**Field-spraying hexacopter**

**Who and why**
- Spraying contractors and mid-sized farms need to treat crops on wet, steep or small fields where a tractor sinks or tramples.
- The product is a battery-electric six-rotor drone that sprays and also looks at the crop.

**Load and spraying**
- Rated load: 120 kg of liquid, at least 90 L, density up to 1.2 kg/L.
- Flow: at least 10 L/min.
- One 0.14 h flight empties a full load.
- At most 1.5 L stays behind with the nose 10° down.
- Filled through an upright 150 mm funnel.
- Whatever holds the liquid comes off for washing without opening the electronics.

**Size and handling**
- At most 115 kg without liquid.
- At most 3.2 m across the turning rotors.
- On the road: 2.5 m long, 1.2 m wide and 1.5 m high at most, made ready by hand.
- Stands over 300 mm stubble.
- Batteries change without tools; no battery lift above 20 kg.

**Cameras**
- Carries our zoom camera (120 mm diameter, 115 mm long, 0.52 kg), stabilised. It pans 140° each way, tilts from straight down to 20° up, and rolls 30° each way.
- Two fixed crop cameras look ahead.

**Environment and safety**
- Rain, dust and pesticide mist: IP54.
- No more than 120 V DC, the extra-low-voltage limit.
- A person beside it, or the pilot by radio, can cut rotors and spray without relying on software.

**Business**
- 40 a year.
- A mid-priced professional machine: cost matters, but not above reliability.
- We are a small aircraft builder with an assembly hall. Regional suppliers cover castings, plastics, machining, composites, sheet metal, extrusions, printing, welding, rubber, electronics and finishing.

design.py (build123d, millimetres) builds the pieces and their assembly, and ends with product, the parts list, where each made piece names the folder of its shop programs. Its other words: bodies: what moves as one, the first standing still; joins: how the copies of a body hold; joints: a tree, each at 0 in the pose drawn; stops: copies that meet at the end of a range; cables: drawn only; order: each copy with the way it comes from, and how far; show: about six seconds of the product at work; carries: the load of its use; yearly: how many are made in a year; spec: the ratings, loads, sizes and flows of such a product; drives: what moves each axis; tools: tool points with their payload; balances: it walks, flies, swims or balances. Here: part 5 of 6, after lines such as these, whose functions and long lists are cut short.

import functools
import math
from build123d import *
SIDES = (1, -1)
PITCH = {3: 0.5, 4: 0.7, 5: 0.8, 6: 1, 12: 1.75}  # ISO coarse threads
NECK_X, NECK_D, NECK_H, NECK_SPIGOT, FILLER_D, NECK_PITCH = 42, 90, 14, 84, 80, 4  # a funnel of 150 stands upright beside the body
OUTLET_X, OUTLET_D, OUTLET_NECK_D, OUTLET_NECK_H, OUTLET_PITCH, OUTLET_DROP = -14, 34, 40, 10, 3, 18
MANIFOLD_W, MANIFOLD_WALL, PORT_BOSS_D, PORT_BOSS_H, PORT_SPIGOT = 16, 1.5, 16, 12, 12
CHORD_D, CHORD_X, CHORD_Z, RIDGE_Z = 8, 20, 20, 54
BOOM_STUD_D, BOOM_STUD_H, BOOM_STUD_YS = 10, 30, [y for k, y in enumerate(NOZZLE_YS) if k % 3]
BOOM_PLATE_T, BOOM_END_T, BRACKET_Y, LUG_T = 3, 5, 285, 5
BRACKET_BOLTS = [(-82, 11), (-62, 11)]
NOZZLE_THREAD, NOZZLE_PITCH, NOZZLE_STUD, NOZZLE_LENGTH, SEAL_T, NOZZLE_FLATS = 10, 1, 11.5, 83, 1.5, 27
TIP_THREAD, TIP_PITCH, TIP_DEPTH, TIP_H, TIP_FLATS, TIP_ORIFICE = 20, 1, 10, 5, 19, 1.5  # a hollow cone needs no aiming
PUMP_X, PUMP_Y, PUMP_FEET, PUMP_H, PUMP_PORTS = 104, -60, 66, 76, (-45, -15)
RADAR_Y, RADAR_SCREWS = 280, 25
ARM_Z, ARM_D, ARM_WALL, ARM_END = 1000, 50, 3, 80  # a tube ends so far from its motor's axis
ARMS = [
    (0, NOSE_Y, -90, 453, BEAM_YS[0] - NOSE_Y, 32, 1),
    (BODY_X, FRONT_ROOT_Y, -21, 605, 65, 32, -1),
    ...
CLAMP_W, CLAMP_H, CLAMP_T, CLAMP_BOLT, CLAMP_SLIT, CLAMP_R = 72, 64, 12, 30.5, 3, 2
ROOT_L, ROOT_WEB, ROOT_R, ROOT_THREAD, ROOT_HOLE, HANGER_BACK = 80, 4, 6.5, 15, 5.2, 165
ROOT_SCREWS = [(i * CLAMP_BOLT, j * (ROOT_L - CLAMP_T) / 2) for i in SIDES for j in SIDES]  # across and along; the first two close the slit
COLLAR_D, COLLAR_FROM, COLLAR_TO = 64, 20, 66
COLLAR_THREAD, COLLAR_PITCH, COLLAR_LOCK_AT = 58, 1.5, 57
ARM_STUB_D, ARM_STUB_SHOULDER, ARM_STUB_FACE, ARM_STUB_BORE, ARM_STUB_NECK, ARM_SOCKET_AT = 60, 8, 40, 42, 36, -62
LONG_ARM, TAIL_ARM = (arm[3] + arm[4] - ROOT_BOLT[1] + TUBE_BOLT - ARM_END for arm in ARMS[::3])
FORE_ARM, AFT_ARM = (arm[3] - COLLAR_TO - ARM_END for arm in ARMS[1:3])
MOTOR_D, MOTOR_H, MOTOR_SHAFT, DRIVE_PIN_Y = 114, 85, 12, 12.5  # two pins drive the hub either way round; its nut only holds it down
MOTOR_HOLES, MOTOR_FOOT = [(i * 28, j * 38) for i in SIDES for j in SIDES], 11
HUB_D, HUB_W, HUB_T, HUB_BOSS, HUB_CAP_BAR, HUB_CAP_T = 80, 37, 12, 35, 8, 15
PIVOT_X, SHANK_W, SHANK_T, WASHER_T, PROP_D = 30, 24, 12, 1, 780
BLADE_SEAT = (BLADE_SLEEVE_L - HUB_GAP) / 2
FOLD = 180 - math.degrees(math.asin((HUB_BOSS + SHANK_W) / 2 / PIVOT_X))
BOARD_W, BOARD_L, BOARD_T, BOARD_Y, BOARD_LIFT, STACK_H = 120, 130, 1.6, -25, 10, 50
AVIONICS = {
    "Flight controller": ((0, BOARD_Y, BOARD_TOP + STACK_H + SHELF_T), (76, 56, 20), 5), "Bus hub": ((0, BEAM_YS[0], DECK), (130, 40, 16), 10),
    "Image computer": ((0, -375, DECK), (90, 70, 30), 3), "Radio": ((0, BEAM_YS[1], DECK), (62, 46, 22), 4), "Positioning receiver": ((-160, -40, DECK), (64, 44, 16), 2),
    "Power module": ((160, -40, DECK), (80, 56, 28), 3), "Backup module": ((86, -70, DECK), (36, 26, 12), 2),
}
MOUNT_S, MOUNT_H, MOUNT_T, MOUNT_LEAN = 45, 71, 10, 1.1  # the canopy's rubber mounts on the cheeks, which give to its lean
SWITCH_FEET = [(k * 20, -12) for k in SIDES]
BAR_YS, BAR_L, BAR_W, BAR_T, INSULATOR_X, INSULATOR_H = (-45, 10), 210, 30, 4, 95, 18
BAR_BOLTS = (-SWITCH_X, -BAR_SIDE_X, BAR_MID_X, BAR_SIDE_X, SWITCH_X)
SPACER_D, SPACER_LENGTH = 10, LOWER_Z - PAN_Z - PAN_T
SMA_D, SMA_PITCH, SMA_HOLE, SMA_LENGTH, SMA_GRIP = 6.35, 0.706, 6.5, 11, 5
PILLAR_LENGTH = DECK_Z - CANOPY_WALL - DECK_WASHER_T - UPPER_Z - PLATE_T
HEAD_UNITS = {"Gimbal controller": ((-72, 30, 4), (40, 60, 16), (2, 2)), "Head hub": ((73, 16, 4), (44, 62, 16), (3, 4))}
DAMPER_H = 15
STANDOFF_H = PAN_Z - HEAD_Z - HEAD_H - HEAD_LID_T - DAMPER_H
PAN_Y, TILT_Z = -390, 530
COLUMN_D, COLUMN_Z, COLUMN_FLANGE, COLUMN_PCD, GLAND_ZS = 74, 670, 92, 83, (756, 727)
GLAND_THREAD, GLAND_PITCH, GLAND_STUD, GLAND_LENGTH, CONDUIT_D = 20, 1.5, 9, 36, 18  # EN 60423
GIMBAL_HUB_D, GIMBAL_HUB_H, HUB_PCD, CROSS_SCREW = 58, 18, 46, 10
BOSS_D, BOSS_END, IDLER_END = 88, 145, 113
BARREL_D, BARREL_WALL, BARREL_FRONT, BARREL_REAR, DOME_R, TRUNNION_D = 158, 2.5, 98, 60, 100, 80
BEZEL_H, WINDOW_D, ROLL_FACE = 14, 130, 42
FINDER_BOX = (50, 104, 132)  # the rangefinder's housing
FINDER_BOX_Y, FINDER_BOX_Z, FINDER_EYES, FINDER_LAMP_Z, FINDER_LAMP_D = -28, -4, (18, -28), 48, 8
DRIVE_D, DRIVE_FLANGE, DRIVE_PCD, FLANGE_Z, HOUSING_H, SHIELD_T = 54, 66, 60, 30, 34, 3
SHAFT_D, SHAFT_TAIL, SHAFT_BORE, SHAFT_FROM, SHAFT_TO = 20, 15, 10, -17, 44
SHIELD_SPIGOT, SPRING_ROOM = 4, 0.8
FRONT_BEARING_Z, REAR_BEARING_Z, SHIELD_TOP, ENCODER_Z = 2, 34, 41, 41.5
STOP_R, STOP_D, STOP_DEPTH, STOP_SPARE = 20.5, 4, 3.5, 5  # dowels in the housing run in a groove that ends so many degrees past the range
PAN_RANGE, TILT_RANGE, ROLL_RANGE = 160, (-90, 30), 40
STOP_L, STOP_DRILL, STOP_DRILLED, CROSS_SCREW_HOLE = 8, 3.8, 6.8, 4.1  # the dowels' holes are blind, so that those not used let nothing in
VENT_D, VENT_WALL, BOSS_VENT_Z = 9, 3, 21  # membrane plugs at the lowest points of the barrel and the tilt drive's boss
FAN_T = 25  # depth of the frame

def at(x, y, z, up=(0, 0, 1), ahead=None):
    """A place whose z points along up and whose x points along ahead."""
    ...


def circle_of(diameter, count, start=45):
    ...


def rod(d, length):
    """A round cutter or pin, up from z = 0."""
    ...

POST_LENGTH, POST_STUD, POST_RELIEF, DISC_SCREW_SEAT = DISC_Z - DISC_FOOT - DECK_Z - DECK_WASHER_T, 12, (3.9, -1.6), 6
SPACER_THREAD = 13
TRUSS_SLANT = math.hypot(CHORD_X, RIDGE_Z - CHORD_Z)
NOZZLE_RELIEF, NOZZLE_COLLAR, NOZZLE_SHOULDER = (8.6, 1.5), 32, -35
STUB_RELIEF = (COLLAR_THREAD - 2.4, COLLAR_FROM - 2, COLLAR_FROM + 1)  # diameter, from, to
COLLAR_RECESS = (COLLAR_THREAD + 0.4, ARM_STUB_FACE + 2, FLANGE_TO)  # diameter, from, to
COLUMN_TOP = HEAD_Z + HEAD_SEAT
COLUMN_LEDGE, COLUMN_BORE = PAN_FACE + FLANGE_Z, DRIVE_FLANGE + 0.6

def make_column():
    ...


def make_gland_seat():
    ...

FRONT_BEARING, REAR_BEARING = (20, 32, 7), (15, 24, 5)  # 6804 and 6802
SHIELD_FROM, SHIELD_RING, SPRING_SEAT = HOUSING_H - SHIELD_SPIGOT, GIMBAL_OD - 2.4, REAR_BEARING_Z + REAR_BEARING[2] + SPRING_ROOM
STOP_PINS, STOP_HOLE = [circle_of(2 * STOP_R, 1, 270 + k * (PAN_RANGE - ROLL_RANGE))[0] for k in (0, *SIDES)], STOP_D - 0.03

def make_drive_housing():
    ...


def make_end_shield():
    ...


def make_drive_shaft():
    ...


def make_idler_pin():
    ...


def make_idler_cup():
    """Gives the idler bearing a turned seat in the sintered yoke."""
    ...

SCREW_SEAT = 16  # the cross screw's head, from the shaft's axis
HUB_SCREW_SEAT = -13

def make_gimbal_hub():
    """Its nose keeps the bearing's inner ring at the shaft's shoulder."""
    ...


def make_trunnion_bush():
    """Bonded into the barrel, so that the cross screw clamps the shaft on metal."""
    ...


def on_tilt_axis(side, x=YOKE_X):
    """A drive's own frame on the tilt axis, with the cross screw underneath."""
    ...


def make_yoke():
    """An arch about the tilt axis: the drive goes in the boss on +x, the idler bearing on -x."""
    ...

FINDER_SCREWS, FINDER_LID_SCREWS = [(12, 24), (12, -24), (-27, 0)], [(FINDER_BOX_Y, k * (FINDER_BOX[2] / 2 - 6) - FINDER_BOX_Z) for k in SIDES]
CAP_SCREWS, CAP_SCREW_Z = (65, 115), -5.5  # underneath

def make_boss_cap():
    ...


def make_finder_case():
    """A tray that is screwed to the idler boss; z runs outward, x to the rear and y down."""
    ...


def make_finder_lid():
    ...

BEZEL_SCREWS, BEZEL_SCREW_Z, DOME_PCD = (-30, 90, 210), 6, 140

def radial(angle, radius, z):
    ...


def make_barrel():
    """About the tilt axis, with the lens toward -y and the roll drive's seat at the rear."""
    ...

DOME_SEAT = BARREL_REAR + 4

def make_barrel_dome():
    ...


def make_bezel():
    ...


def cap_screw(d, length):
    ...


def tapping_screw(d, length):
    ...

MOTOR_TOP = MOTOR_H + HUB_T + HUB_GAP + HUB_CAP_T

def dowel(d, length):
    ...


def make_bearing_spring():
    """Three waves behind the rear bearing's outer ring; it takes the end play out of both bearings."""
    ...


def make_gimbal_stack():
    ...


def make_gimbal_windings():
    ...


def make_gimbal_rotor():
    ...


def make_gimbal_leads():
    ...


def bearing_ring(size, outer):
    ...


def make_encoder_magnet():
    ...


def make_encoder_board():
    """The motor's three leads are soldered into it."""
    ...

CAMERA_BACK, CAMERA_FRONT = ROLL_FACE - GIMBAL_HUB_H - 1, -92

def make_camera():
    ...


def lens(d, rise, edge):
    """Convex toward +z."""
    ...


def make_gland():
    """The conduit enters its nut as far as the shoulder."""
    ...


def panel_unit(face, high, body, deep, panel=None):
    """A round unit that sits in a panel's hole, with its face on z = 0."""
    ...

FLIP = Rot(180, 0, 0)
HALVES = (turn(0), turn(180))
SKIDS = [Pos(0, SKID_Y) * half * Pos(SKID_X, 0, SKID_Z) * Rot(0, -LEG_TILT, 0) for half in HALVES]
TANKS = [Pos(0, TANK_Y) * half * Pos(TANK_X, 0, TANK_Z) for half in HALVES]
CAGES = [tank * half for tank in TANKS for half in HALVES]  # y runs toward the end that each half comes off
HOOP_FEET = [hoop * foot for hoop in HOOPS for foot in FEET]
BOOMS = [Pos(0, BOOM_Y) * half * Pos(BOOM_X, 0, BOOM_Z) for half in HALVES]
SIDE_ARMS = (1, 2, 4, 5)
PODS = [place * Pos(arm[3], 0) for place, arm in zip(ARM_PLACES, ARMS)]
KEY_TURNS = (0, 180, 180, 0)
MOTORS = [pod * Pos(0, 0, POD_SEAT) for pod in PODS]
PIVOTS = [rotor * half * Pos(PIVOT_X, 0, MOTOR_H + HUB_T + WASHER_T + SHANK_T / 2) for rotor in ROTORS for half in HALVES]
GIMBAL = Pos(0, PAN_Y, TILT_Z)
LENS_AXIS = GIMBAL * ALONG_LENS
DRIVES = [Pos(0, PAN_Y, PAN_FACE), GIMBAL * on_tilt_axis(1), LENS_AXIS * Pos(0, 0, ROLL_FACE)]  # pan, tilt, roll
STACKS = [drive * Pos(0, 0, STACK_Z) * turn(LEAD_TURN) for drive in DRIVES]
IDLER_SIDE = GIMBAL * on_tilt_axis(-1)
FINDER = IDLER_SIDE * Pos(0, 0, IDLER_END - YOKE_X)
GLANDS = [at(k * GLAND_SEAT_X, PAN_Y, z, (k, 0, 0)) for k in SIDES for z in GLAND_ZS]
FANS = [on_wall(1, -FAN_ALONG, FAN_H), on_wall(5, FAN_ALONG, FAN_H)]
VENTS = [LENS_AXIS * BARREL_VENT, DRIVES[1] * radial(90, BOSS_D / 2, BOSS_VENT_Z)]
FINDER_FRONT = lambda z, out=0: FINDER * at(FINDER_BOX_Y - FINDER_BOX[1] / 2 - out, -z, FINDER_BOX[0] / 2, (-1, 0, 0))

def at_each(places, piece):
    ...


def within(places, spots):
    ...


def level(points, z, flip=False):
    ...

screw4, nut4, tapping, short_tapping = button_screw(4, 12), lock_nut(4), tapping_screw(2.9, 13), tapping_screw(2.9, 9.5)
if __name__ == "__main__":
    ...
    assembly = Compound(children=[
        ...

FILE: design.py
        Pos(0, PAN_Y) * make_column(),  # Column-1
        *at_each(within([Pos(0, PAN_Y)], level(circle_of(COLUMN_PCD, 4), COLUMN_TOP + 3)), short_tapping),  # Column screw
        *at_each(GLANDS, make_gland()),  # Gland
        *at_each(within([Pos(0, PAN_Y)], HALVES), make_gland_seat()),  # Gland seat
        *at_each(DRIVES, make_drive_housing()),  # Drive housing
        *at_each(DRIVES, make_end_shield()),  # End shield
        *at_each(within(DRIVES[:2], level(STOP_PINS[:1], -STOP_DEPTH)) + within(DRIVES[2:], level(STOP_PINS[1:], -STOP_DEPTH)), dowel(STOP_D, STOP_L)),  # Stop pin
        *at_each(DRIVES, make_drive_shaft()),  # Drive shaft
        *at_each(STACKS, make_gimbal_stack()),  # Gimbal stator
        *at_each(STACKS, make_gimbal_windings()),  # Gimbal windings
        *at_each(STACKS, make_gimbal_leads()),  # Gimbal leads
        *at_each(STACKS, make_gimbal_rotor()),  # Gimbal rotor
        *at_each(within([*DRIVES, IDLER_SIDE], [(0, 0, FRONT_BEARING_Z)]), bearing_ring(FRONT_BEARING, True)),  # Front bearing outer
        *at_each(within([*DRIVES, IDLER_SIDE], [(0, 0, FRONT_BEARING_Z)]), bearing_ring(FRONT_BEARING, False)),  # Front bearing inner
        *at_each(within(DRIVES, [(0, 0, REAR_BEARING_Z)]), bearing_ring(REAR_BEARING, True)),  # Rear bearing outer
        *at_each(within(DRIVES, [(0, 0, REAR_BEARING_Z)]), bearing_ring(REAR_BEARING, False)),  # Rear bearing inner
        *at_each(within(DRIVES, [(0, 0, SPRING_SEAT - SPRING_ROOM)]), make_bearing_spring()),  # Bearing spring
        *at_each(DRIVES, make_encoder_magnet()),  # Encoder magnet
        *at_each(DRIVES, make_encoder_board()),  # Encoder board
        *at_each(within(DRIVES[:1], level(circle_of(DRIVE_PCD, 4), HOUSING_H + SHIELD_T)), cap_screw(3, 14)),  # Pan drive screw
        *at_each(within(DRIVES[1:], level(circle_of(DRIVE_PCD, 4), HOUSING_H + SHIELD_T)), tapping_screw(2.9, 16)),  # Drive screw
        *at_each(within([*DRIVES, IDLER_SIDE], [at(0, SCREW_SEAT, -CROSS_SCREW, (0, 1, 0))]), cap_screw(4, 10)),  # Cross screw
        *at_each(DRIVES[::2], make_gimbal_hub()),  # Gimbal hub
        *at_each(within(DRIVES[:1], level(circle_of(HUB_PCD, 4), HUB_SCREW_SEAT)), tapping_screw(2.9, 16)),  # Yoke screw
        *at_each(within(DRIVES[2:], level(circle_of(HUB_PCD, 4), HUB_SCREW_SEAT)), cap_screw(3, 12)),  # Camera screw
        GIMBAL * make_yoke(),  # Yoke-1
        GIMBAL * on_tilt_axis(1, BOSS_END) * make_boss_cap(),  # Boss cap-1
        *at_each([GIMBAL * on_tilt_axis(1, BOSS_END) * radial(a, BOSS_D / 2, CAP_SCREW_Z) for a in CAP_SCREWS], short_tapping),  # Boss cap screw
        IDLER_SIDE * make_idler_cup(),  # Idler cup-1
        IDLER_SIDE * make_idler_pin(),  # Idler pin-1
        FINDER * make_finder_case(),  # Finder case-1
        FINDER * make_finder_lid(),  # Finder lid-1
        *at_each(within([FINDER], level(FINDER_LID_SCREWS, FINDER_BOX[0] + 0.5)), short_tapping),  # Finder lid screw
        *at_each(within([FINDER], level(FINDER_SCREWS, 3)), tapping),  # Finder screw
        *at_each([FINDER_FRONT(z) for z in FINDER_EYES], panel_unit(38, 4, 30, 34)),  # Finder sensor
        *at_each([FINDER_FRONT(z, 4) for z in FINDER_EYES], lens(22, 2, 0.5)),  # Finder lens
        FINDER_FRONT(FINDER_LAMP_Z) * panel_unit(13, 3, FINDER_LAMP_D, 10),  # Finder lamp-1
        GIMBAL * make_barrel(),  # Barrel-1
        *at_each(VENTS, panel_unit(14, 3, VENT_D, 7, VENT_WALL + 0.3)),  # Vent plug
        *at_each([DRIVES[1], IDLER_SIDE], make_trunnion_bush()),  # Trunnion bush
        LENS_AXIS * make_barrel_dome(),  # Barrel dome-1
        *at_each(within([LENS_AXIS], level(circle_of(DOME_PCD, 3, 90), DOME_SEAT)), tapping),  # Dome screw
        LENS_AXIS * Pos(0, 0, -BARREL_FRONT) * make_bezel(),  # Bezel-1
        *at_each(within([LENS_AXIS], [radial(a, BARREL_D / 2, BEZEL_SCREW_Z - BARREL_FRONT) for a in BEZEL_SCREWS]), short_tapping),  # Bezel screw
        LENS_AXIS * Pos(0, 0, -BARREL_FRONT - 3) * rod(WINDOW_D, 2),  # Window-1
        LENS_AXIS * make_camera(),  # Camera-1
        LENS_AXIS * Pos(0, 0, CAMERA_FRONT + 14) * FLIP * lens(73.8, 12, 4),  # Camera lens-1
    ])


# ---------------------------------------------------------------- the product

ALU, SHEET_ALU, NYLON = "aluminium 6061-T6", "aluminium 5052-H32", "PA12"
CARBON, BLACK, GREY, WHITE, BRIGHT, HARD_BLACK = "#34353a paint", "#1d1d20 paint", "#55575b paint", "#ececee paint", "aluminium", "black anodised aluminium"
STAINLESS = "stainless steel"


def thread(male, d, start, end, pitch=None):
    return {"male": male, "d": d, "pitch": pitch or PITCH[d], "from": list(start), "to": list(end)}


def made(material, finish, *threads):
    return {"material": material, "finish": finish, **({"threads": list(threads)} if threads else {})}


def unit(name, material, finish, grams, *threads):
    return {"bought": name, **made(material, finish, *threads), "grams": grams}


def part(name, finish=STAINLESS):
    return {"bought": name, "finish": finish}


def both_ends(d, length):
    return thread(False, d, (0, 0, 0), (0, 0, SPACER_THREAD)), thread(False, d, (0, 0, length), (0, 0, length - SPACER_THREAD))


def buffer_threads(height):
    return thread(False, 4, (0, 0, 0), (0, 0, 5)), thread(True, 4, (0, 0, height), (0, 0, height + 10))


def sma_thread(male, length):
    return thread(male, SMA_D, (0, 0, 0), (0, 0, length), SMA_PITCH)


CROSS_THREAD = thread(False, 4, (0, SHAFT_D / 2, -CROSS_SCREW), (0, SHAFT_BORE / 2, -CROSS_SCREW))
ROTOR_MOTOR = "brushless outrunner motor 9650, 75 KV, 104 V, 11 kW and 16.5 kW peak, potted windings, shaft M12"
PACK_SOCKET = "floating blind-mate battery socket, two poles, 150 V 300 A and 600 A peak, with hooded lug studs, IP65"
GIMBAL_MOTOR = "frameless torque motor 50 x 14, bore 26, 0.42 N m"
ENCODER = "coated three-phase driver board 12 V 5 A with off-axis magnetic encoder, absolute 14 bit, and its ring magnet"
FAN = "axial fan with brushless motor, 80 x 80 x 25, 12 V 2.2 W, 64 m3/h"
CAMERA = "zoom camera block with lens, 12 V 6 W"
EYE = "multispectral or thermal camera core with lens, 5 V 2 W"
FINDER_UNIT = "laser rangefinder or sighting camera module with lens, 5 V 1 W"
DARK_STEEL, FOAM = "blackened steel", ("foam EPDM, closed cell", "black rubber")
ARM_TUBE = "carbon fibre tube 50 x 44 with a glass outer ply against corrosion, cut to {} and cross-drilled"
PIECES = {
    "Rail": made(ALU, CARBON), "Beam": made(ALU, CARBON), "Post": made(ALU, CARBON), "Bridge": made(ALU, CARBON), "Leg stub": made(ALU, CARBON), "Crush tube": made(ALU, CARBON),
    "Rail end": made(ALU, CARBON), "Rung": made(ALU, CARBON), "Socket plate": made(ALU, CARBON),
    "Boom lug": made(ALU, CARBON, *(thread(False, 5, (x, y, 0), (x, y, LUG_T)) for x, y in BRACKET_BOLTS)),
    "Rail cap": made(NYLON, CARBON), "Leg": unit("square carbon fibre tube 38 x 33.6, cut to 332 with one mitre and cross-drilled", "carbon fibre laminate", CARBON, 156), "Leg bush": made(NYLON, "black plastic"),
    "Strut": made(ALU, CARBON), "Skid": made(ALU, CARBON), "Skid cap": made("foam", "#2a2a2d plastic"),
    "Leg bolt": part("ISO7380 M6x50", DARK_STEEL), "Leg nut": part("ISO7040 M6", DARK_STEEL), "Leg plug": unit("snap-in drain plug 6", "PA6", "#55575b plastic", 0.3),
    "Tank": made("HDPE", "#e4e3ea plastic"),
    "Filler neck": unit("spin-weld filler neck, bore 80, thread 90 x 4", "HDPE", "#e4e3ea plastic", 19, thread(True, NECK_D, (0, 0, NECK_H), (0, 0, 2), NECK_PITCH)),
    "Tank cap": unit("vented tank cap 90 x 4 with FKM seal, lettered max. 1.2 kg/L", "PP", "#c9c9d0 plastic", 45, thread(False, NECK_D, (0, 0, 0), (0, 0, -11), NECK_PITCH)),
    "Outlet neck": unit("spin-weld neck, bore 30, thread 40 x 3", "HDPE", "#e4e3ea plastic", 6, thread(True, OUTLET_NECK_D, (0, 0, -OUTLET_NECK_H), (0, 0, -1), OUTLET_PITCH)),
    "Tank outlet": unit("screw-off outlet cap 40 x 3 with FKM seal, 50 mesh strainer, level sensor 5 V and swivel elbow, push-in for 12 mm tube", "PP", "black plastic", 28,
                        thread(False, OUTLET_NECK_D, (0, 0, 0), (0, 0, OUTLET_NECK_H - 2), OUTLET_PITCH)),
    # the cages are bent soft, and aged to T6 after welding
    "Hoop": made(ALU, BRIGHT), "Belt": made(ALU, BRIGHT), "Belt plate": made(ALU, BRIGHT), "Belt spigot": made(NYLON, "black plastic"), "Belt screw": part("TAPPING 2.9x9.5"),
    "Cage pad": unit("self-adhesive foam profile 12 x 8.5, hollowed for a 14 tube, cut to 100", *FOAM, 1.7), "Foot plug": made(NYLON, "black plastic"), "Foot bolt": part("ISO7380 M4x20"),
    "Saddle": made(NYLON, "#38393c plastic"), "Saddle insert": part("INSERT M4x6", "brass"), "Saddle bolt": part("ISO7380 M4x20"), "Saddle nut": part("ISO10511 M4"),
    "Manifold": made(ALU, BRIGHT), "Port boss": made(ALU, BRIGHT, thread(False, NOZZLE_THREAD, (0, 0, PORT_BOSS_H), (0, 0, -MANIFOLD_WALL), NOZZLE_PITCH)),
    "Chord": made(ALU, BRIGHT), "Boom stud": made(ALU, BRIGHT), "Lacing": made("aluminium 6061-T4", BRIGHT), "Boom end": made(ALU, BRIGHT, thread(False, 5, (0, 0, 0), (0, 0, BOOM_END_T))), "Boom bracket": made(ALU, BRIGHT),
    "Drain seal": part("NYLON M5", "white plastic"), "Drain screw": part("ISO7380 M5x6"), "Boom screw": part("ISO7380 M5x8"),
    "Nozzle": made(ALU, BRIGHT, thread(True, NOZZLE_THREAD, (0, 0, NOZZLE_RELIEF[1]), (0, 0, NOZZLE_STUD), NOZZLE_PITCH),
                   thread(False, TIP_THREAD, (0, 0, -NOZZLE_LENGTH), (0, 0, TIP_DEPTH - NOZZLE_LENGTH), TIP_PITCH)),
    "Nozzle seal": unit("sealing washer 10.2 x 14 x 1.5", "PA6", "white plastic", 0.1),
    "Nozzle tip": unit("hollow-cone spray tip 80-02 with hexagon, anti-drip valve and FKM seal, M20 x 1, 0.8 L/min at 3 bar", "acetal (POM)", "#8d8e92 plastic", 7, thread(True, TIP_THREAD, (0, 0, 0), (0, 0, TIP_DEPTH - 2), TIP_PITCH)),
    "Boom inlet": unit("push-in fitting M10 x 1 for 8 mm tube, FKM seal, 10 bar", "PP", "#8d8e92 plastic", 5, thread(True, NOZZLE_THREAD, (0, 0, 0), (0, 0, -NOZZLE_STUD), NOZZLE_PITCH)),
    "Tray": made(SHEET_ALU, BLACK), "Tray screw": part("ISO7380 M4x12"), "Tray nut": part("ISO10511 M4"), "Battery dock": made(NYLON, "black plastic"), "Dock screw": part("ISO7380 M4x25"),
    "Battery guide": made(NYLON, "black plastic"), "Pump plate": made(SHEET_ALU, BLACK), "Pump plate screw": part("ISO7380 M4x12"),
    "Battery": unit("lithium flight battery 28S 103.6 V 28 Ah, 20 C, with protection board, thermistor, fuse, switch and blind-mate port", "lithium cells in an aluminium case", "#2b2b2e paint", 17000),
    "Pack socket": unit(PACK_SOCKET, "PA6", "black plastic", 140), "Pack pin": unit(PACK_SOCKET, "copper", "tin", 60),
    "Socket screw": part("ISO7380 M4x16"), "Socket nut": part("ISO10511 M4"),
    "Lock nut": part("CLINCH M6"), "Battery lock": unit("knurled thumb screw M6 x 16 with captive lock washer", "stainless steel 304", STAINLESS, 28, thread(True, 6, (0, 0, 0), (0, 0, -16))),
    "Pump": unit("brushless diaphragm pump 104 V 75 W with 150 V driver, 7 L/min at 3 bar, FKM valves, 4 bar bypass, speed input, push-in for 12 mm tube", "PP", "black plastic", 420, thread(False, 12, (0, PUMP_PORTS[0], PUMP_H), (0, PUMP_PORTS[0], PUMP_H - 10), 1)),
    "Flow meter": unit("turbine flow meter 0.5 to 8 L/min, 2 %, 5 V, sealed stud, push-in for 8 mm tube", "PP", "#8c1c24 plastic", 40, thread(True, 12, (0, 0, 0), (0, 0, -8), 1)),
    "Pump screw": part("ISO7380 M4x16"), "Pump nut": part("ISO10511 M4"),

    "Radar": unit("24 GHz radar module, 12 V 2 W, IP67", "PC", "black plastic", 85, *(thread(False, 4, (k * RADAR_SCREWS, 0, 0), (k * RADAR_SCREWS, 0, 9)) for k in SIDES)),
    "Radar screw": part("ISO7380 M4x8"),
    "Lower plate": made("aluminium 7075-T6", CARBON), "Upper plate": made("aluminium 7075-T6", CARBON), "Arm clamp": made(ALU, BLACK),
    "Side web": made("aluminium 7075-T6", BRIGHT), "Cross web": made("aluminium 7075-T6", BRIGHT),
    "Arm root": made(ALU, BLACK, *(thread(False, 5, (x, k * CLAMP_H / 2, z), (x, k * (CLAMP_H / 2 - ROOT_THREAD), z)) for x, z in ROOT_SCREWS[2:] for k in SIDES),
                     *(thread(False, 5, (x, -CLAMP_H / 2, z), (x, -CLAMP_SLIT / 2, z)) for x, z in ROOT_SCREWS[:2])),
    "Root screw": part("ISO7380 M5x16"), "Pinch screw": part("ISO4762 M5x50"), "Root bolt": part("ISO4762 M5x80"), "Root nut": part("ISO7040 M5"), "Tie": made(ALU, BRIGHT), "Shelf": made(ALU, BLACK),
    "Clamp screw": part("ISO4762 M4x80"), "Clamp nut": part("ISO10511 M4"),
    "Main spacer": made(ALU, BRIGHT, *both_ends(5, SPACER_LENGTH)), "Main screw": part("ISO7380 M5x12"), "Corner screw": part("ISO4762 M5x80"), "Bridge screw": part("ISO4762 M5x20"),
    "Spacer": made(ALU, BRIGHT, *both_ends(4, SPACER_LENGTH)), "Spacer screw": part("ISO7380 M4x12"), "Floor screw": part("ISO7380 M4x12"),
    "Power board": made("FR4", "green"),
    "Board standoff": unit("hexagon standoff M3 x 10, tapped through", "brass", "nickel", 1.8, thread(False, 3, (0, 0, 0), (0, 0, BOARD_LIFT))), "Board screw": part("ISO7380 M3x8"),
    "Shelf standoff": unit("hexagon standoff M3 x 50, male and female", "aluminium", BRIGHT, 3.5, thread(False, 3, (0, 0, 0), (0, 0, 12)), thread(True, 3, (0, 0, STACK_H), (0, 0, STACK_H + 6))),
    "Flight controller": unit("cased flight controller with inertial sensors and barometer, two supply inputs, 5 V 3 W", "aluminium", GREY, 95),
    "Bus hub": unit("cased CAN hub with 20 fused sockets, 12 V 1 W, with 5 V 2 A converter", "aluminium", BLACK, 90), "Image computer": unit("cased image computer with heat sink, 12 V 15 W", "aluminium", BLACK, 240),
    "Radio": unit("cased radio link, 12 V 5 W", "aluminium", BLACK, 75), "Positioning receiver": unit("cased RTK positioning receiver, 5 V 1 W", "aluminium", BLACK, 50),
    "Power module": unit("cased converter, 150 V in, with separately fused outputs 12 V 8 A, 12 V 20 A and 5 V 5 A", "aluminium", BLACK, 170),
    "Backup module": unit("cased converter, 150 V in, two fused outputs 5 V 3 A", "aluminium", BLACK, 18),
    "Main switch": unit("potted solid-state main switch 150 V 300 A and 600 A peak, with precharge, surge clamp, fixed-logic enable loop and fused taps", "aluminium", BLACK, 450,
                        *(thread(False, 4, (x, y, 0), (x, y, 9)) for x, y in SWITCH_FEET)), "Switch screw": part("ISO7380 M4x8"),
    "Bus bar": made("copper", "tin"), "Bar screw": part("ISO7380 M5x10"), "Lug bolt": part("ISO7380 M6x12"), "Lug nut": part("CLINCH M6"), "Insulator screw": part("ISO7380 M5x6"),
    "Insulator": unit("standoff insulator 17 x 18, 600 V, M5 at both ends", "glass-filled polyester, brass", "#8c1c24 plastic", 11,
                      thread(False, 5, (0, 0, 0), (0, 0, 7.5)), thread(False, 5, (0, 0, INSULATOR_H), (0, 0, INSULATOR_H - 7.5))),
    "Long arm": unit(ARM_TUBE.format(LONG_ARM), "carbon fibre laminate", CARBON, 590), "Tail arm": unit(ARM_TUBE.format(TAIL_ARM), "carbon fibre laminate", CARBON, 532),
    "Fore arm": unit(ARM_TUBE.format(FORE_ARM), "carbon fibre laminate", CARBON, 315), "Aft arm": unit(ARM_TUBE.format(AFT_ARM), "carbon fibre laminate", CARBON, 246),
    "Arm stub": made("aluminium 7075-T6", HARD_BLACK, thread(True, COLLAR_THREAD, (0, 0, ARM_STUB_FACE), (0, 0, STUB_RELIEF[2]), COLLAR_PITCH)), "Arm spigot": made("aluminium 7075-T6", HARD_BLACK),
    "Arm collar": made(ALU, CARBON, thread(False, COLLAR_THREAD, (0, 0, COLLAR_FROM), (0, 0, COLLAR_RECESS[1]), COLLAR_PITCH), thread(False, 5, (0, -COLLAR_D / 2, COLLAR_LOCK_AT), (0, -ARM_D / 2, COLLAR_LOCK_AT))),
    "Collar lock": unit("knurled thumb screw M5 x 8 with nylon patch", "stainless steel 304", DARK_STEEL, 6, thread(True, 5, (0, 0, 8), (0, 0, 0))),
    "Arm socket": unit("blind-mate power socket 42, two poles of 150 V 200 A and four for signals, touch-proof, IP65", "PA6, copper", "black plastic", 70),
    "Arm plug": unit("blind-mate power plug 34, two poles of 150 V 200 A and four for signals, IP65", "PA6, copper", "black plastic", 60),
    "Arm key": part("ISO2338 5x10"), "Tube pin": part("ISO2338 5x50"),
    "Collar seal": unit("die-cut foam block 70 x 70 x 30, bore 48.5", *FOAM, 8), "Rear collar seal": unit("die-cut foam block 73 x 70 x 30, bore 48.5", *FOAM, 8),
    "Nose gasket": unit("die-cut foam gasket 133 x 95 x 6, bore 48.5", *FOAM, 7), "Tail gasket": unit("die-cut foam gasket 125 x 75 x 6, bore 48.5", *FOAM, 5),
    "Nose": made(NYLON, WHITE), "Tail": made(NYLON, WHITE), "Pod": made(ALU, "#3e3f44 paint"), "Pod cuff": made(ALU, "#3e3f44 paint"), "Pod sleeve": made(ALU, BRIGHT), "Pod lid": made(ALU, BLACK),
    "Lead bush": unit("rubber lead bush for an 11 hole, 8 long", "rubber EPDM", "black rubber", 0.3), "Signal bush": unit("rubber lead bush for a 5 hole, 8 long", "rubber EPDM", "black rubber", 0.1),
    "Motor controller": unit("potted brushless motor controller, 150 V 160 A, 250 A peak, reports current and voltage, IP67", "aluminium", BLACK, 300), "Motor screw": part("ISO4762 M5x40", DARK_STEEL),
    "Motor stator": unit(ROTOR_MOTOR, "laminated steel, copper, aluminium foot", BLACK, 1550, *(thread(False, 5, (x, y, 0), (x, y, MOTOR_FOOT)) for x, y in MOTOR_HOLES)),
    "Motor rotor": unit(ROTOR_MOTOR, "aluminium bell, steel ring, 28 magnets", "#26262a paint", 850, thread(True, MOTOR_SHAFT, (0, 0, MOTOR_TOP + 16), (0, 0, MOTOR_TOP - 4))),
    "Hub": made(ALU, BLACK, *(thread(False, 6, (k * PIVOT_X, 0, 0), (k * PIVOT_X, 0, HUB_T - BLADE_SEAT)) for k in SIDES)), "Hub cap": made(ALU, BLACK), "Hub cover": made(NYLON, "#27272a plastic"), "Hub nut": part("ISO7040 M12", DARK_STEEL),
    "Blade CCW": unit("folding propeller blade 31 x 18, anticlockwise, 6,500 rpm", "carbon fibre laminate", "#4c4d52 paint", 120),
    "Blade CW": unit("folding propeller blade 31 x 18, clockwise, 6,500 rpm", "carbon fibre laminate", "#4c4d52 paint", 120),
    "Blade washer": unit("PTFE washer 10.2 x 20 x 1", "PTFE", "#3a3a3c plastic", 0.5), "Blade bolt": part("ISO4762 M6x35", DARK_STEEL),
    "Wave washer": unit("curved spring washer 10.5 x 20 x 0.5, 1.5 high when free, 60 N at 0.8", "stainless steel 301", STAINLESS, 0.9), "Blade sleeve": unit("spacer sleeve 10 f7 x 6.2 x 20, hardened to 48 HRC and ground", "stainless steel 420", STAINLESS, 7.4),
    "Lower body": made(SHEET_ALU, "#4a4b50 paint"), "Fan grille": made(NYLON, "#27272a plastic"), "Cheek screw": part("ISO7380 M4x8"), "Cheek nut": part("ISO10511 M4"),
    "Fan filter": unit("framed air filter mesh 86, water-repellent, IP54", "polyester mesh in a PP frame", "black plastic", 4),
    "Flank seal": unit("self-adhesive foam tape, 6 wide and 7 thick when free, cut to 319", *FOAM, 1.4), "Cheek seal": unit("self-adhesive foam tape, 6 wide and 4.5 to 3 thick when free, cut to 201", *FOAM, 0.6),
    "Skirt seal": unit("self-adhesive foam tape, 6 wide and 21 to 6 thick when free, cut to 108", *FOAM, 1.1), "Tail seal": unit("self-adhesive foam tape, 6 thick and 8 wide when free, cut to 242", *FOAM, 1),
    "Fan frame": unit(FAN, "pbt, glass-filled", "black plastic", 43.5), "Fan rotor": unit(FAN, "pbt, glass-filled, on a steel ring magnet", "black plastic", 30),
    "Fan leads": unit(FAN, "copper wire in pvc", "red plastic", 0.18), "Fan screw": part("ISO7380 M4x14", DARK_STEEL), "Fan nut": part("ISO10511 M4"),
    "Grommet": unit("membrane grommet 50, pierced for two leads", "rubber EPDM", "black rubber", 9), "Pump grommet": unit("membrane grommet 22, pierced for two leads", "rubber EPDM", "black rubber", 2),
    "Conduit grommet": unit("rubber grommet 18, bore 14", "rubber EPDM", "black rubber", 1),
    "Edge seal": unit("edge seal for 0.8 sheet with a sponge lip, 4.5 high when free, cut to 940 and mitred", *FOAM, 12),
    "Floor drain": unit("snap-in drain 10 with non-return valve", "PA6", "#303033 plastic", 2), "Flank vent": unit("snap-in membrane breather 20, IP67", "PA6", "#6d6e72 plastic", 9),
    "Canopy mount": unit("rubber buffer mount 15 x 10 M4, stud 10 mm and tapped hole", "rubber CR on steel plates", "black rubber", 7, *buffer_threads(MOUNT_T)),
    "Mount nut": part("ISO10511 M4"), "Canopy screw": part("ISO7380 M4x6"), "Deck washer": unit("large washer ISO 7093 M5, 5.3 x 15 x 1.2", "stainless steel 304", STAINLESS, 1.5),
    "Louvre filter": unit("framed air filter mesh 207 x 91, splash-proof", "polyester mesh in a PP frame", "black plastic", 14), "Filter screw": part("ISO7380 M4x8"), "Filter nut": part("ISO10511 M4"),
    "Range sensor": unit("snap-in ultrasonic range sensor 20, 12 V 0.5 W, IP67", "ABS", "#303033 plastic", 18),
    "Arming button": unit("snap-in push button 22, 24 V 3 A, IP65", "PA6", "#303033 plastic", 22),
    "Link plug": unit("flanged socket with its safety link plug, four poles, 150 V 10 A, IP65", "PA6", "#a3202a plastic", 70),
    "Link block": made(NYLON, "black plastic"), "Link screw": part("TAPPING 2.9x13"), "Block screw": part("TAPPING 2.9x13"),
    "Canopy": made("ASA", "#ececee plastic"), "Brow panel": made(NYLON, "#8b8c90 paint"),
    "Nose panel left": made(NYLON, BLACK), "Nose panel right": made(NYLON, BLACK), "Side vent left": made(NYLON, BLACK), "Side vent right": made(NYLON, BLACK),
    "Pillar": made(ALU, BRIGHT, *both_ends(5, PILLAR_LENGTH)), "Pillar screw": part("ISO4762 M5x80"),
    "Disc post": made("aluminium 7075-T6", BLACK, thread(True, 5, (0, 0, POST_RELIEF[1]), (0, 0, -POST_STUD)), thread(False, 4, (0, 0, POST_LENGTH), (0, 0, POST_LENGTH - 9))),
    "Disc base": made(NYLON, WHITE), "Disc lid": made(NYLON, WHITE), "Disc screw": part("ISO7380 M4x20"),
    "Patch antenna": unit("active GNSS patch antenna 70 x 70", "ceramic", GREY, 70), "Aerial": unit("top-loaded rod aerial 2.4 GHz with SMA plug", "ABS", "black plastic", 14, sma_thread(False, SMA_GRIP)),
    "Antenna socket": unit("SMA bulkhead socket with O-ring, IP67", "brass", "nickel", 4, sma_thread(True, SMA_LENGTH)), "Antenna nut": unit("SMA bulkhead nut 1/4-36", "brass", "nickel", 0.4, sma_thread(False, 2)),
    "Antenna plug": unit("SMA cable plug", "brass", "nickel", 3, sma_thread(False, SMA_GRIP)),
    "Compass": unit("cased compass and lamp base, 5 V 0.5 W", "ABS", "#303033 plastic", 60),
    "Yellow lamp": unit("snap-in LED beacon 16, 12 V 1 W", "PC", "#d8d22e plastic", 12), "Orange lamp": unit("snap-in LED beacon 16, 12 V 1 W", "PC", "#e2521a plastic", 12),
    "Stop button": unit("snap-in latching stop button 16, two contacts, normally closed, 24 V 3 A, IP65", "PA6", "#a3202a plastic", 18),
    "Stop receiver": unit("radio stop receiver 868 MHz with its own aerial, fixed-logic decoder and bistable two-pole relay for each of two transmitters, and CAN status output, 5 V 0.5 W, IP65", "ABS", "#303033 plastic", 28),
    "Head standoff": unit("hexagon standoff M4 x 20, male and female", "aluminium", BRIGHT, 7, thread(False, 4, (0, 0, 0), (0, 0, 12)), thread(True, 4, (0, 0, STANDOFF_H), (0, 0, STANDOFF_H + 8))),
    "Damper": unit("fail-safe rubber buffer mount 15 x 15 M4, stud 10 mm and tapped hole, with interlocked plates", "rubber CR on steel plates", "black rubber", 8, *buffer_threads(DAMPER_H)),
    "Damper screw": part("ISO7380 M4x6"), "Head lid": made(ALU, BLACK), "Head nut": part("ISO10511 M4"),
    "Head plug": unit("snap-in right-angle circular connector 16 with its plug, two poles of 20 A and ten for Ethernet and CAN, IP67", "zinc", "nickel", 30),
    "Head": made(NYLON, "#38393c paint"), "Head screw": part("ISO4762 M4x90", DARK_STEEL), "Head face": made(ALU, GREY), "Face screw": part("TAPPING 2.9x13"), "Flap screw": part("TAPPING 2.9x9.5"),
    "Lens hood": made(NYLON, BLACK), "Eye camera": unit(EYE, "aluminium", BLACK, 70), "Eye lens": unit(EYE, "glass", "#6b4f96 plastic", 12),
    "Gimbal controller": unit("cased three-axis gimbal controller, 12 V 15 A", "aluminium", BLACK, 45),
    "Head hub": unit("cased Ethernet switch and CAN hub with 12 fused sockets, 12 V 2 W, with 5 V 3 A converter", "aluminium", BLACK, 55),
    "Column": made(ALU, "#2c2c2f paint", *(thread(False, 3, (x, y, COLUMN_LEDGE), (x, y, COLUMN_LEDGE - 9)) for x, y in circle_of(DRIVE_PCD, 4)),
                   *(thread(False, GLAND_THREAD, (k * COLUMN_D / 2, 0, z), (k * COLUMN_BORE / 2, 0, z), GLAND_PITCH) for k in SIDES for z in GLAND_ZS)),
    "Column screw": part("TAPPING 2.9x9.5"), "Gland seat": made(NYLON, "#2c2c2f plastic"),
    "Gland": unit("conduit gland M20 x 1.5 for 18 mm corrugated conduit, with seal, IP68", "nickel-plated aluminium", "nickel", 22, thread(True, GLAND_THREAD, (0, 0, 0), (0, 0, -GLAND_STUD), GLAND_PITCH)),
    "Drive housing": made(ALU, BRIGHT), "End shield": made(ALU, BRIGHT), "Drive shaft": made("aluminium 7075-T6", BRIGHT, CROSS_THREAD), "Idler pin": made("aluminium 7075-T6", BRIGHT, CROSS_THREAD),
    "Gimbal stator": unit(GIMBAL_MOTOR, "laminated silicon steel", "steel", 69.3), "Gimbal windings": unit(GIMBAL_MOTOR, "copper, potted", "copper", 43),
    "Gimbal leads": unit(GIMBAL_MOTOR, "copper wire in ptfe", "green", 0.69), "Gimbal rotor": unit(GIMBAL_MOTOR, "steel ring with neodymium magnets", "nickel", 48.8),
    "Front bearing outer": part("BEARING 6804"), "Front bearing inner": part("BEARING 6804"), "Rear bearing outer": part("BEARING 6802"), "Rear bearing inner": part("BEARING 6802"),
    "Bearing spring": unit("wave spring washer 19 x 23.5 x 0.25 for a 6802 bearing, three waves, 1.6 high when free, 20 N at 0.8", "stainless steel 301", STAINLESS, 0.3),
    "Encoder magnet": unit(ENCODER, "ferrite", BLACK, 2), "Encoder board": unit(ENCODER, "FR4", "green", 9),
    "Pan drive screw": part("ISO4762 M3x14"), "Drive screw": part("TAPPING 2.9x16"), "Cross screw": part("ISO4762 M4x10"), "Gimbal hub": made(ALU, BRIGHT),
    "Stop pin": part("ISO2338 4x8"), "Idler cup": made(ALU, BRIGHT), "Boss cap screw": part("TAPPING 2.9x9.5", DARK_STEEL), "Finder lid screw": part("TAPPING 2.9x9.5", DARK_STEEL),
    "Yoke screw": part("TAPPING 2.9x16"), "Camera screw": part("ISO4762 M3x12"),
    "Yoke": made(NYLON, "#3a3b3e paint"), "Boss cap": made(NYLON, "#2c2c2f paint"), "Finder case": made(NYLON, "#3a3b3e paint"), "Finder lid": made(NYLON, "#3a3b3e paint"), "Finder screw": part("TAPPING 2.9x13"),
    "Finder sensor": unit(FINDER_UNIT, "aluminium", BLACK, 35), "Finder lens": unit(FINDER_UNIT, "glass", "#5d5f92 plastic", 2),
    "Finder lamp": unit("LED indicator 8, 5 V 0.1 W, IP67", "PC", "#c0281e plastic", 1), "Trunnion bush": made(ALU, BRIGHT),
    "Vent plug": unit("snap-in membrane vent plug 9 with drain lip, IP67", "PA6", "#2c2c2f plastic", 1),
    "Barrel": made(NYLON, "#2c2c2f paint"), "Barrel dome": made(NYLON, "#2c2c2f paint"), "Dome screw": part("TAPPING 2.9x13", DARK_STEEL),
    "Bezel": made(NYLON, "#3a3b3e paint"), "Bezel screw": part("TAPPING 2.9x9.5", DARK_STEEL), "Window": unit("coated glass window 130 x 2", "glass", "clear", 66),
    "Camera": unit(CAMERA, "aluminium", "#1c2230 paint", 430, *(thread(False, 3, (x, y, CAMERA_BACK), (x, y, CAMERA_BACK - 8)) for x, y in circle_of(HUB_PCD, 4))),
    "Camera lens": unit(CAMERA, "glass", "#4d55a0 plastic", 90),
}
for name, piece in PIECES.items():
    if "bought" not in piece:
        piece["folder"] = name.lower().replace(" ", "_")


def named(name, *numbers):
    return [f"{name}-{k}" for k in numbers]


def upto(name, last, first=1):
    return named(name, *range(first, last + 1))


def share(name, k, each):
    """The k-th set of copies, counted from 1."""
    return upto(name, k * each, (k - 1) * each + 1)


def spot(place, *local):
    return [round(v, 2) for v in (place * Pos(*local or (0, 0, 0))).position]


def way(place, *local):
    return [round(v, 4) for v in (place * Pos(*local)).position - place.position]


def put(copies, side=None, travel=40):
    return {"put": [copies] if isinstance(copies, str) else copies, **({"from": list(side), "travel": travel} if side else {})}


def group(name, steps, side=None, travel=40, **moves):
    return [{"group": name, "steps": steps}, {**put("@" + name, side, travel), **moves}]


ABOVE, BELOW, AHEAD, ASTERN = (0, 0, 1), (0, 0, -1), (0, -1, 0), (0, 1, 0)
SIX, FOUR, TWO = range(1, 7), range(1, 5), (1, 2)
TUBES = ["Long arm-1", "Fore arm-1", "Aft arm-1", "Tail arm-1", "Aft arm-2", "Fore arm-2"]
COUPLED = {k + 1: n + 1 for n, k in enumerate(SIDE_ARMS)}  # arm: its coupling
FAIRINGS = {1: ("Nose-1", "Nose gasket-1"), 4: ("Tail-1", "Tail gasket-1")}
STUB_SEALS = ["Collar seal-1", *upto("Rear collar seal", 2), "Collar seal-2"]
BLADES = [f"Blade {'CW' if k // 2 % 2 else 'CCW'}-{k // 4 * 2 + k % 2 + 1}" for k in range(12)]
MODULES = [f"{name}-1" for name in AVIONICS]
WEBS = [*upto("Side web", 2), *upto("Cross web", 2)]
INSERTS = ["Brow panel-1", "Nose panel left-1", "Nose panel right-1", "Side vent left-1", "Side vent right-1"]


def drive_fixed(k):
    return [f"{name}-{k}" for name in ("Drive housing", "End shield", "Gimbal stator", "Gimbal windings", "Gimbal leads", "Front bearing outer", "Rear bearing outer", "Bearing spring", "Encoder board")]


def drive_turning(k):
    return [f"{name}-{k}" for name in ("Drive shaft", "Gimbal rotor", "Front bearing inner", "Rear bearing inner", "Encoder magnet", "Cross screw")]


BODIES = {
    "frame": ["Rail-1"],
    **{f"rotor {k}": [f"Motor rotor-{k}", f"Hub-{k}", f"Hub cap-{k}", f"Hub cover-{k}", f"Hub nut-{k}", *share("Blade washer", k, 4), *(c for name in ("Blade bolt", "Blade sleeve", "Wave washer") for c in share(name, k, 2))] for k in SIX},
    **{f"blade {k + 1}": [name] for k, name in enumerate(BLADES)},
    **{f"fan {k}": [f"Fan rotor-{k}"] for k in TWO},
    "yoke": ["Yoke-1", *drive_turning(1), "Gimbal hub-1", *upto("Yoke screw", 4), *drive_fixed(2), *share("Drive screw", 1, 4), "Stop pin-2", "Boss cap-1", *upto("Boss cap screw", 2), "Idler cup-1", "Front bearing outer-4",
             "Finder case-1", "Finder lid-1", *upto("Finder lid screw", 2), *upto("Finder screw", 3), *upto("Finder sensor", 2), *upto("Finder lens", 2), "Finder lamp-1", "Vent plug-2"],
    "barrel": ["Barrel-1", *upto("Trunnion bush", 2), *drive_turning(2), "Idler pin-1", "Front bearing inner-4", "Cross screw-4", *drive_fixed(3), *share("Drive screw", 2, 4), *upto("Stop pin", 4, 3),
               "Barrel dome-1", *upto("Dome screw", 3), "Bezel-1", *upto("Bezel screw", 3), "Window-1", "Vent plug-1"],
    "camera": ["Camera-1", "Camera lens-1", *drive_turning(3), "Gimbal hub-2", *upto("Camera screw", 4)],
}

JOINTS = [
    *({"name": f"rotor {k}", "type": "hinge", "on": "frame", "moves": f"rotor {k}", "at": spot(MOTORS[k - 1]), "axis": [0, 0, ARMS[k - 1][6]]} for k in SIX),
    *({"name": f"blade {k}", "type": "hinge", "on": f"rotor {(k + 1) // 2}", "moves": f"blade {k}", "at": spot(PIVOTS[k - 1]), "axis": [0, 0, 1], "range": [-round(FOLD, 1), round(FOLD, 1)],
       "holds_by": [f"Blade washer-{2 * k}", BLADES[k - 1]]} for k in range(1, 13)),
    *({"name": f"fan {k}", "type": "hinge", "on": "frame", "moves": f"fan {k}", "at": spot(FANS[k - 1], 0, 0, -FAN_T / 2), "axis": way(FANS[k - 1], 0, 0, 1)} for k in TWO),
    {"name": "pan", "type": "hinge", "on": "frame", "moves": "yoke", "at": spot(DRIVES[0]), "axis": [0, 0, 1], "range": [-PAN_RANGE, PAN_RANGE]},
    {"name": "tilt", "type": "hinge", "on": "yoke", "moves": "barrel", "at": spot(GIMBAL), "axis": [-1, 0, 0], "range": list(TILT_RANGE)},
    {"name": "roll", "type": "hinge", "on": "barrel", "moves": "camera", "at": spot(DRIVES[2]), "axis": [0, 1, 0], "range": [-ROLL_RANGE, ROLL_RANGE]},
]

# Screws that go into metal without a lock nut are set with medium threadlocker; glands, nozzles and inlets with thread sealant, which keeps the spray off the threads.
# The lower body's corners, the head's face and lid, and the finder's case, lid and the gimbal's caps are bedded in PU sealant; the gimbal's bearings are sealed (2RS).
# None of these is drawn
JOINS = [
    # the chassis, skids, cages, booms and pods are TIG-welded in jigs
    *([f"Beam-{j}", f"Rail-{k}", "weld"] for j in TWO for k in TWO),
    *([f"Post-{k}", f"{other}-{(k + 1) // 2}", "weld"] for k in FOUR for other in ("Beam", "Bridge")),
    *([f"{name}-{k}", f"Rail-{(k + 1) // 2}", "weld"] for k in FOUR for name in ("Leg stub", "Boom lug", "Rail end")), *([f"Rail cap-{k}", f"Rail end-{k}", "glue"] for k in FOUR),
    *([f"Rung-{(k + 1) // 2}", f"Post-{k}", "weld"] for k in FOUR), *([f"Socket plate-{j}", f"Post-{k}", "weld"] for j in TWO for k in TWO),
    *([f"{name}-{k}", f"Skid-{(k + 1) // 2}", how] for k in FOUR for name, how in (("Strut", "weld"), ("Skid cap", "glue"))),
    *([f"Belt plate-{k}", f"{other}-{(k + 1) // 2}", "weld"] for k in range(1, 9) for other in ("Hoop", "Belt")),
    *([f"Foot plug-{k}", f"Hoop-{(k + 1) // 2}", "glue"] for k in range(1, 9)), *([f"Saddle insert-{k}", f"Saddle-{(k + 1) // 2}", "press"] for k in range(1, 9)),
    *([a, f"{b}-{k}", "glue"] for k in FOUR for a, b in ((f"Belt spigot-{k}", "Belt"), (f"Cage pad-{2 * k - 1}", "Hoop"), (f"Cage pad-{2 * k}", "Belt"))),
    *([plug, f"Leg-{k}", "snap"] for k in FOUR for plug in share("Leg plug", k, 2)),
    *([f"Crush tube-{k}", f"Leg stub-{k}", "weld"] for k in FOUR), *([boss, f"Manifold-{k}", "weld"] for k in TWO for boss in share("Port boss", k, 11)),
    *([stud, f"Manifold-{k}", "weld"] for k in TWO for stud in share("Boom stud", k, len(BOOM_STUD_YS))),
    *([f"{name}-{k}", f"Tank-{k}", "weld"] for k in TWO for name in ("Outlet neck", "Filler neck")),  # spin-welded
    *([end, tube, "weld"] for k in TWO for end in share("Boom end", k, 2) for tube in [f"Manifold-{k}", *share("Chord", k, 3)]),
    *([bracket, tube, "weld"] for k in TWO for bracket in share("Boom bracket", k, 2) for tube in [f"Manifold-{k}", *share("Chord", k, 3)[:2]]),
    *([share("Lacing", k, 2)[j], share("Chord", k, 3)[c], "weld"] for k in TWO for j in (0, 1) for c in (j, 2)),
    *([f"Lock nut-{k}", f"Tray-{k}", "press"] for k in TWO), *([guide, f"Tray-{k}", "glue"] for k in TWO for guide in share("Battery guide", k, 2)),
    *([nut, f"Bus bar-{k}", "press"] for k in TWO for nut in share("Lug nut", k, len(BAR_BOLTS))),
    *([sheet, plate, "glue"] for sheet in WEBS for plate in ("Lower plate-1", "Upper plate-1")), *([cross, side, "glue"] for cross in WEBS[2:] for side in WEBS[:2]),  # epoxy fillets
    *([sleeve, f"Pod-{k}", "glue"] for k in SIX for sleeve in [*share("Pod sleeve", k, 4), *share("Lead bush", k, 2), f"Signal bush-{k}"]), *([f"Hub cover-{k}", f"Hub cap-{k}", "glue"] for k in SIX),
    *([STUB_SEALS[k - 1], f"Arm stub-{k}", "glue"] for k in FOUR), *([seal, "Lower plate-1", "glue"] for seal in upto("Tail seal", 2)),
    *([f"{name} seal-{k}", "Lower body-1", "glue"] for name in ("Flank", "Cheek", "Skirt") for k in TWO), ["Edge seal-1", "Lower body-1", "glue"],
    *([f"Arm root-{k}", f"Arm stub-{COUPLED[k]}" if k in COUPLED else TUBES[k - 1], "clamp"] for k in SIX), ["Arm clamp-1", TUBES[0], "clamp"],
    *([f"Pod cuff-{k}", f"Pod-{k}", "weld"] for k in SIX), *([f"{name}-{k}", TUBES[k - 1], "glue"] for k in SIX for name in ("Pod cuff", "Tube pin")),
    *([fairing, other, "glue"] for k, (fairing, gasket) in FAIRINGS.items() for other in (TUBES[k - 1], gasket)), *([piece, TUBES[k - 1], "glue"] for k, n in COUPLED.items() for piece in (f"Arm spigot-{n}", f"Tube pin-{6 + n}")),
    *([f"Arm {a}-{k}", f"Arm {b}-{k}", how] for k in FOUR for a, b, how in (("socket", "stub", "glue"), ("plug", "spigot", "glue"), ("key", "spigot", "press"))),
    *([f"Motor controller-{k}", f"Pod lid-{k}", "glue"] for k in SIX),  # heat-conducting adhesive
    *([module, "Upper plate-1", "glue"] for module in MODULES[1:]), [MODULES[0], "Shelf-1", "glue"], *([f"{name}-1", "Head-1", "glue"] for name in HEAD_UNITS),  # peelable foam tape
    *([piece, "Lower body-1", "snap"] for piece in [*upto("Range sensor", 3), *upto("Arming button", 2), *upto("Grommet", 2), *upto("Pump grommet", 2), "Conduit grommet-1", *upto("Floor drain", 4), "Flank vent-1"]),
    *([piece, "Canopy-1", "glue"] for piece in [*INSERTS, "Compass-1", "Stop receiver-1", *upto("Deck washer", 8)]),
    ["Yellow lamp-1", "Compass-1", "snap"], ["Orange lamp-1", "Canopy-1", "snap"], ["Stop button-1", "Canopy-1", "snap"],
    ["Patch antenna-1", "Disc base-1", "glue"], ["Vent plug-1", "Barrel-1", "snap"], ["Vent plug-2", "Yoke-1", "snap"],
    ["Head plug-1", "Head lid-1", "snap"], *([f"Gland seat-{k}", "Column-1", "glue"] for k in TWO), *([f"Trunnion bush-{k}", "Barrel-1", "glue"] for k in TWO),
    *([f"Lens hood-{k}", other, "glue"] for k in TWO for other in ("Head face-1", f"Eye camera-{k}")),
    *([f"{a}-{k}", f"{b}-{k}", how] for k in (1, 2, 3) for a, b, how in (
        ("Gimbal stator", "Drive housing", "glue"), ("Gimbal rotor", "Drive shaft", "glue"), ("Encoder magnet", "Drive shaft", "glue"), ("Encoder board", "End shield", "glue"),
        ("Gimbal leads", "Encoder board", "solder"),
        ("Front bearing outer", "Drive housing", "glue"), ("Front bearing inner", "Drive shaft", "press"), ("Rear bearing inner", "Drive shaft", "press"))),
    *([f"Stop pin-{n}", f"Drive housing-{min(n, 3)}", "press"] for n in FOUR),
    ["Idler cup-1", "Yoke-1", "glue"], ["Front bearing outer-4", "Idler cup-1", "glue"], ["Front bearing inner-4", "Idler pin-1", "press"],
    *([piece, "Finder case-1", "glue"] for piece in [*upto("Finder sensor", 2), "Finder lamp-1"]), ["Window-1", "Bezel-1", "glue"],
]


def gear_steps(k):
    legs = (2 * k - 1, 2 * k)
    along, out = way(SKIDS[k - 1], 0, 0, 1), way(SKIDS[k - 1], 1, 0, 0)
    bolted = lambda n: [put(named("Leg bolt", *n), out, 60), put(named("Leg nut", *n), [-v for v in out], 20)]
    steps = [put(f"Skid-{k}"), put(named("Strut", *legs), along, 50), put(f"Skid cap-{legs[0]}", ASTERN, 50), put(f"Skid cap-{legs[1]}", AHEAD, 50),
             put(named("Leg bush", *legs), along, 70), put(named("Leg", *legs), along, 70), *bolted([2 * n - 1 for n in legs]),
             put(share("Leg plug", k, 4)[::2], out, 10), put(share("Leg plug", k, 4)[1::2], [-v for v in out], 10)]
    return [*group(f"gear {k}", steps, [-v for v in along], 100), *bolted([2 * n for n in legs])]


def saddle_steps(k):
    steps = [put(f"Saddle-{k}"), put(share("Saddle insert", k, 2), way(CAGES[k - 1], 0, 1, 0), 15)]
    return [*group(f"saddle {k}", steps, ABOVE), put(share("Saddle bolt", k, 2), ABOVE, 40), put(share("Saddle nut", k, 2), BELOW, 55)]


def cage_steps(k):
    """The rear halves slide straight off; the front ones step aside for the gimbal."""
    cage, out = CAGES[k - 1], way(TANKS[(k - 1) // 2], 1, 0, 0)
    end = way(cage, 0, 1, 0)
    steps = [put(f"Hoop-{k}"), *(put(plate, way(cage, j, 0, 0), 10) for plate, j in zip(share("Belt plate", k, 2), SIDES)), put(f"Belt-{k}", end, 260),
             *(put(f"Foot plug-{n}", way(HOOP_FEET[n - 1], 0, 0, -1), 30) for n in (2 * k - 1, 2 * k)), put(f"Belt spigot-{k}", way(cage, 0, -1, 0), 30),
             put(f"Cage pad-{2 * k - 1}", BELOW, 15), put(f"Cage pad-{2 * k}", way(cage, 0, -1, 0), 15)]
    path = [[0, 400, 0]] if end[1] > 0 else [[0, -148, 0], [19 * out[0], 0, 0], [0, -260, 0]]
    return [*group(f"cage {k}", steps, path=path), put(share("Foot bolt", k, 2), end, 25)]


def tank_steps(k):
    """With its cage and outlet cap off, a tank lifts out sideways from under the finished body."""
    steps = [put(f"Tank-{k}"), put(f"Outlet neck-{k}", BELOW, 10), put(f"Filler neck-{k}", ABOVE, 10), put(f"Tank cap-{k}", ABOVE, 20)]
    path = [way(TANKS[k - 1], x, 0, z) for x, z in ((0, 20), (20, 2), (11, 3.5), (14, 6.5), (15, 13), (20, 27), (300, 0))]
    return [*group(f"tank {k}", steps, path=path), put(f"Tank outlet-{k}", BELOW, 15), *cage_steps(2 * k - 1), *cage_steps(2 * k), put(share("Belt screw", k, 2), BELOW, 15)]


def boom_steps(k):
    boom, ends = BOOMS[k - 1], (2 * k - 1, 2 * k)
    steps = [put(f"Manifold-{k}"), *(put(f"Boom bracket-{n}", way(boom, 0, j, 0), 200) for n, j in zip(ends, SIDES)), put(share("Chord", k, 3)[:2], ABOVE), put(share("Boom stud", k, len(BOOM_STUD_YS)), ABOVE),
             put(f"Boom end-{ends[0]}", way(boom, 0, -1, 0)), put(f"Chord-{3 * k}", ABOVE), put(f"Boom end-{ends[1]}", way(boom, 0, 1, 0)),
             *(put(f"Lacing-{n}", way(boom, j * (RIDGE_Z - CHORD_Z) / TRUSS_SLANT, 0, CHORD_X / TRUSS_SLANT)) for n, j in zip(ends, SIDES)),
             put(share("Port boss", k, 11)[:10], BELOW, 10), put(f"Port boss-{11 * k}", way(boom, -1, 0, 0), 10),
             *(put(f"{name}-{n}", way(boom, 0, -j, 0), 15) for n, j in zip(ends, SIDES) for name in ("Drain seal", "Drain screw")),
             *(put(piece, way(boom, -1, 0, 0), 20) for piece in (f"Nozzle seal-{20 + k}", f"Boom inlet-{k}")),
             put(share("Nozzle seal", k, 10), BELOW, 10), put(share("Nozzle", k, 10), BELOW, 20), put(share("Nozzle tip", k, 10), BELOW)]
    return [*group(f"boom {k}", steps, way(boom, 1, 0, 0), 80), *(put(share("Boom screw", n, 2), way(boom, 0, j, 0), 15) for n, j in zip(ends, SIDES))]


def arm_steps(k):
    """The front and the tail arm slide into their roots; a side arm plugs into its stub, and its collar is screwed home by hand."""
    out, inward = (way(PODS[k - 1], j, 0, 0) for j in SIDES)
    pod = [put(f"Pod-{k}"), put(f"Pod cuff-{k}", inward), put([*share("Lead bush", k, 2), f"Signal bush-{k}"], out, 15), put(share("Pod sleeve", k, 4), BELOW)]
    steps = [put(TUBES[k - 1]), *group(f"pod {k}", pod, out, 70), put(f"Tube pin-{k}", ABOVE, 60)]
    if k in COUPLED:
        n = COUPLED[k]
        spigot = [put(f"Arm spigot-{n}"), put(f"Arm key-{n}", BELOW if KEY_TURNS[n - 1] else ABOVE, 15), put(f"Arm plug-{n}", inward), put(f"Arm collar-{n}", out, 120)]
        steps += [*group(f"spigot {n}", spigot, inward, 70), put(f"Tube pin-{6 + n}", ABOVE, 60)]
    else:
        steps += [put(piece, inward, 570) for piece in FAIRINGS[k]]
    steps += [*group(f"motor {k}", [put([f"Motor stator-{k}", f"Motor rotor-{k}"])], ABOVE, 60),
              *group(f"controller {k}", [put(f"Pod lid-{k}"), put(f"Motor controller-{k}", ABOVE)], BELOW), put(share("Motor screw", k, 4), BELOW, 50)]
    return group(f"arm {k}", steps, out, 90 if k in COUPLED else 520)


def root_steps(k):
    out, inward, n = way(PODS[k - 1], 1, 0, 0), way(PODS[k - 1], -1, 0, 0), COUPLED.get(k)
    steps = group(f"stub {n}", [put(f"Arm stub-{n}"), put(f"Arm socket-{n}", out, 110), put(STUB_SEALS[n - 1], inward, 125)], out, 130) if n else arm_steps(k)
    return [*steps, put(f"Root bolt-{k}", ABOVE, 90), put(f"Root nut-{k}", BELOW, 15), put(share("Pinch screw", k, 2), ABOVE, 60)]


def tray_steps(k):
    steps = [put(f"Tray-{k}"), put(f"Lock nut-{k}", BELOW, 10), put(share("Battery guide", k, 2), ABOVE), *([put("Radar-1", BELOW), put(upto("Radar screw", 2), ABOVE, 15)] if k == 1 else [])]
    return [*group(f"tray {k}", steps, path=[[0, 0, 30], [0, 600, 0]]), put(f"Battery dock-{k}", ABOVE), put(share("Dock screw", k, 2) + share("Tray screw", k, 2), ABOVE, 45), put(share("Tray nut", k, 4), BELOW, 65)]
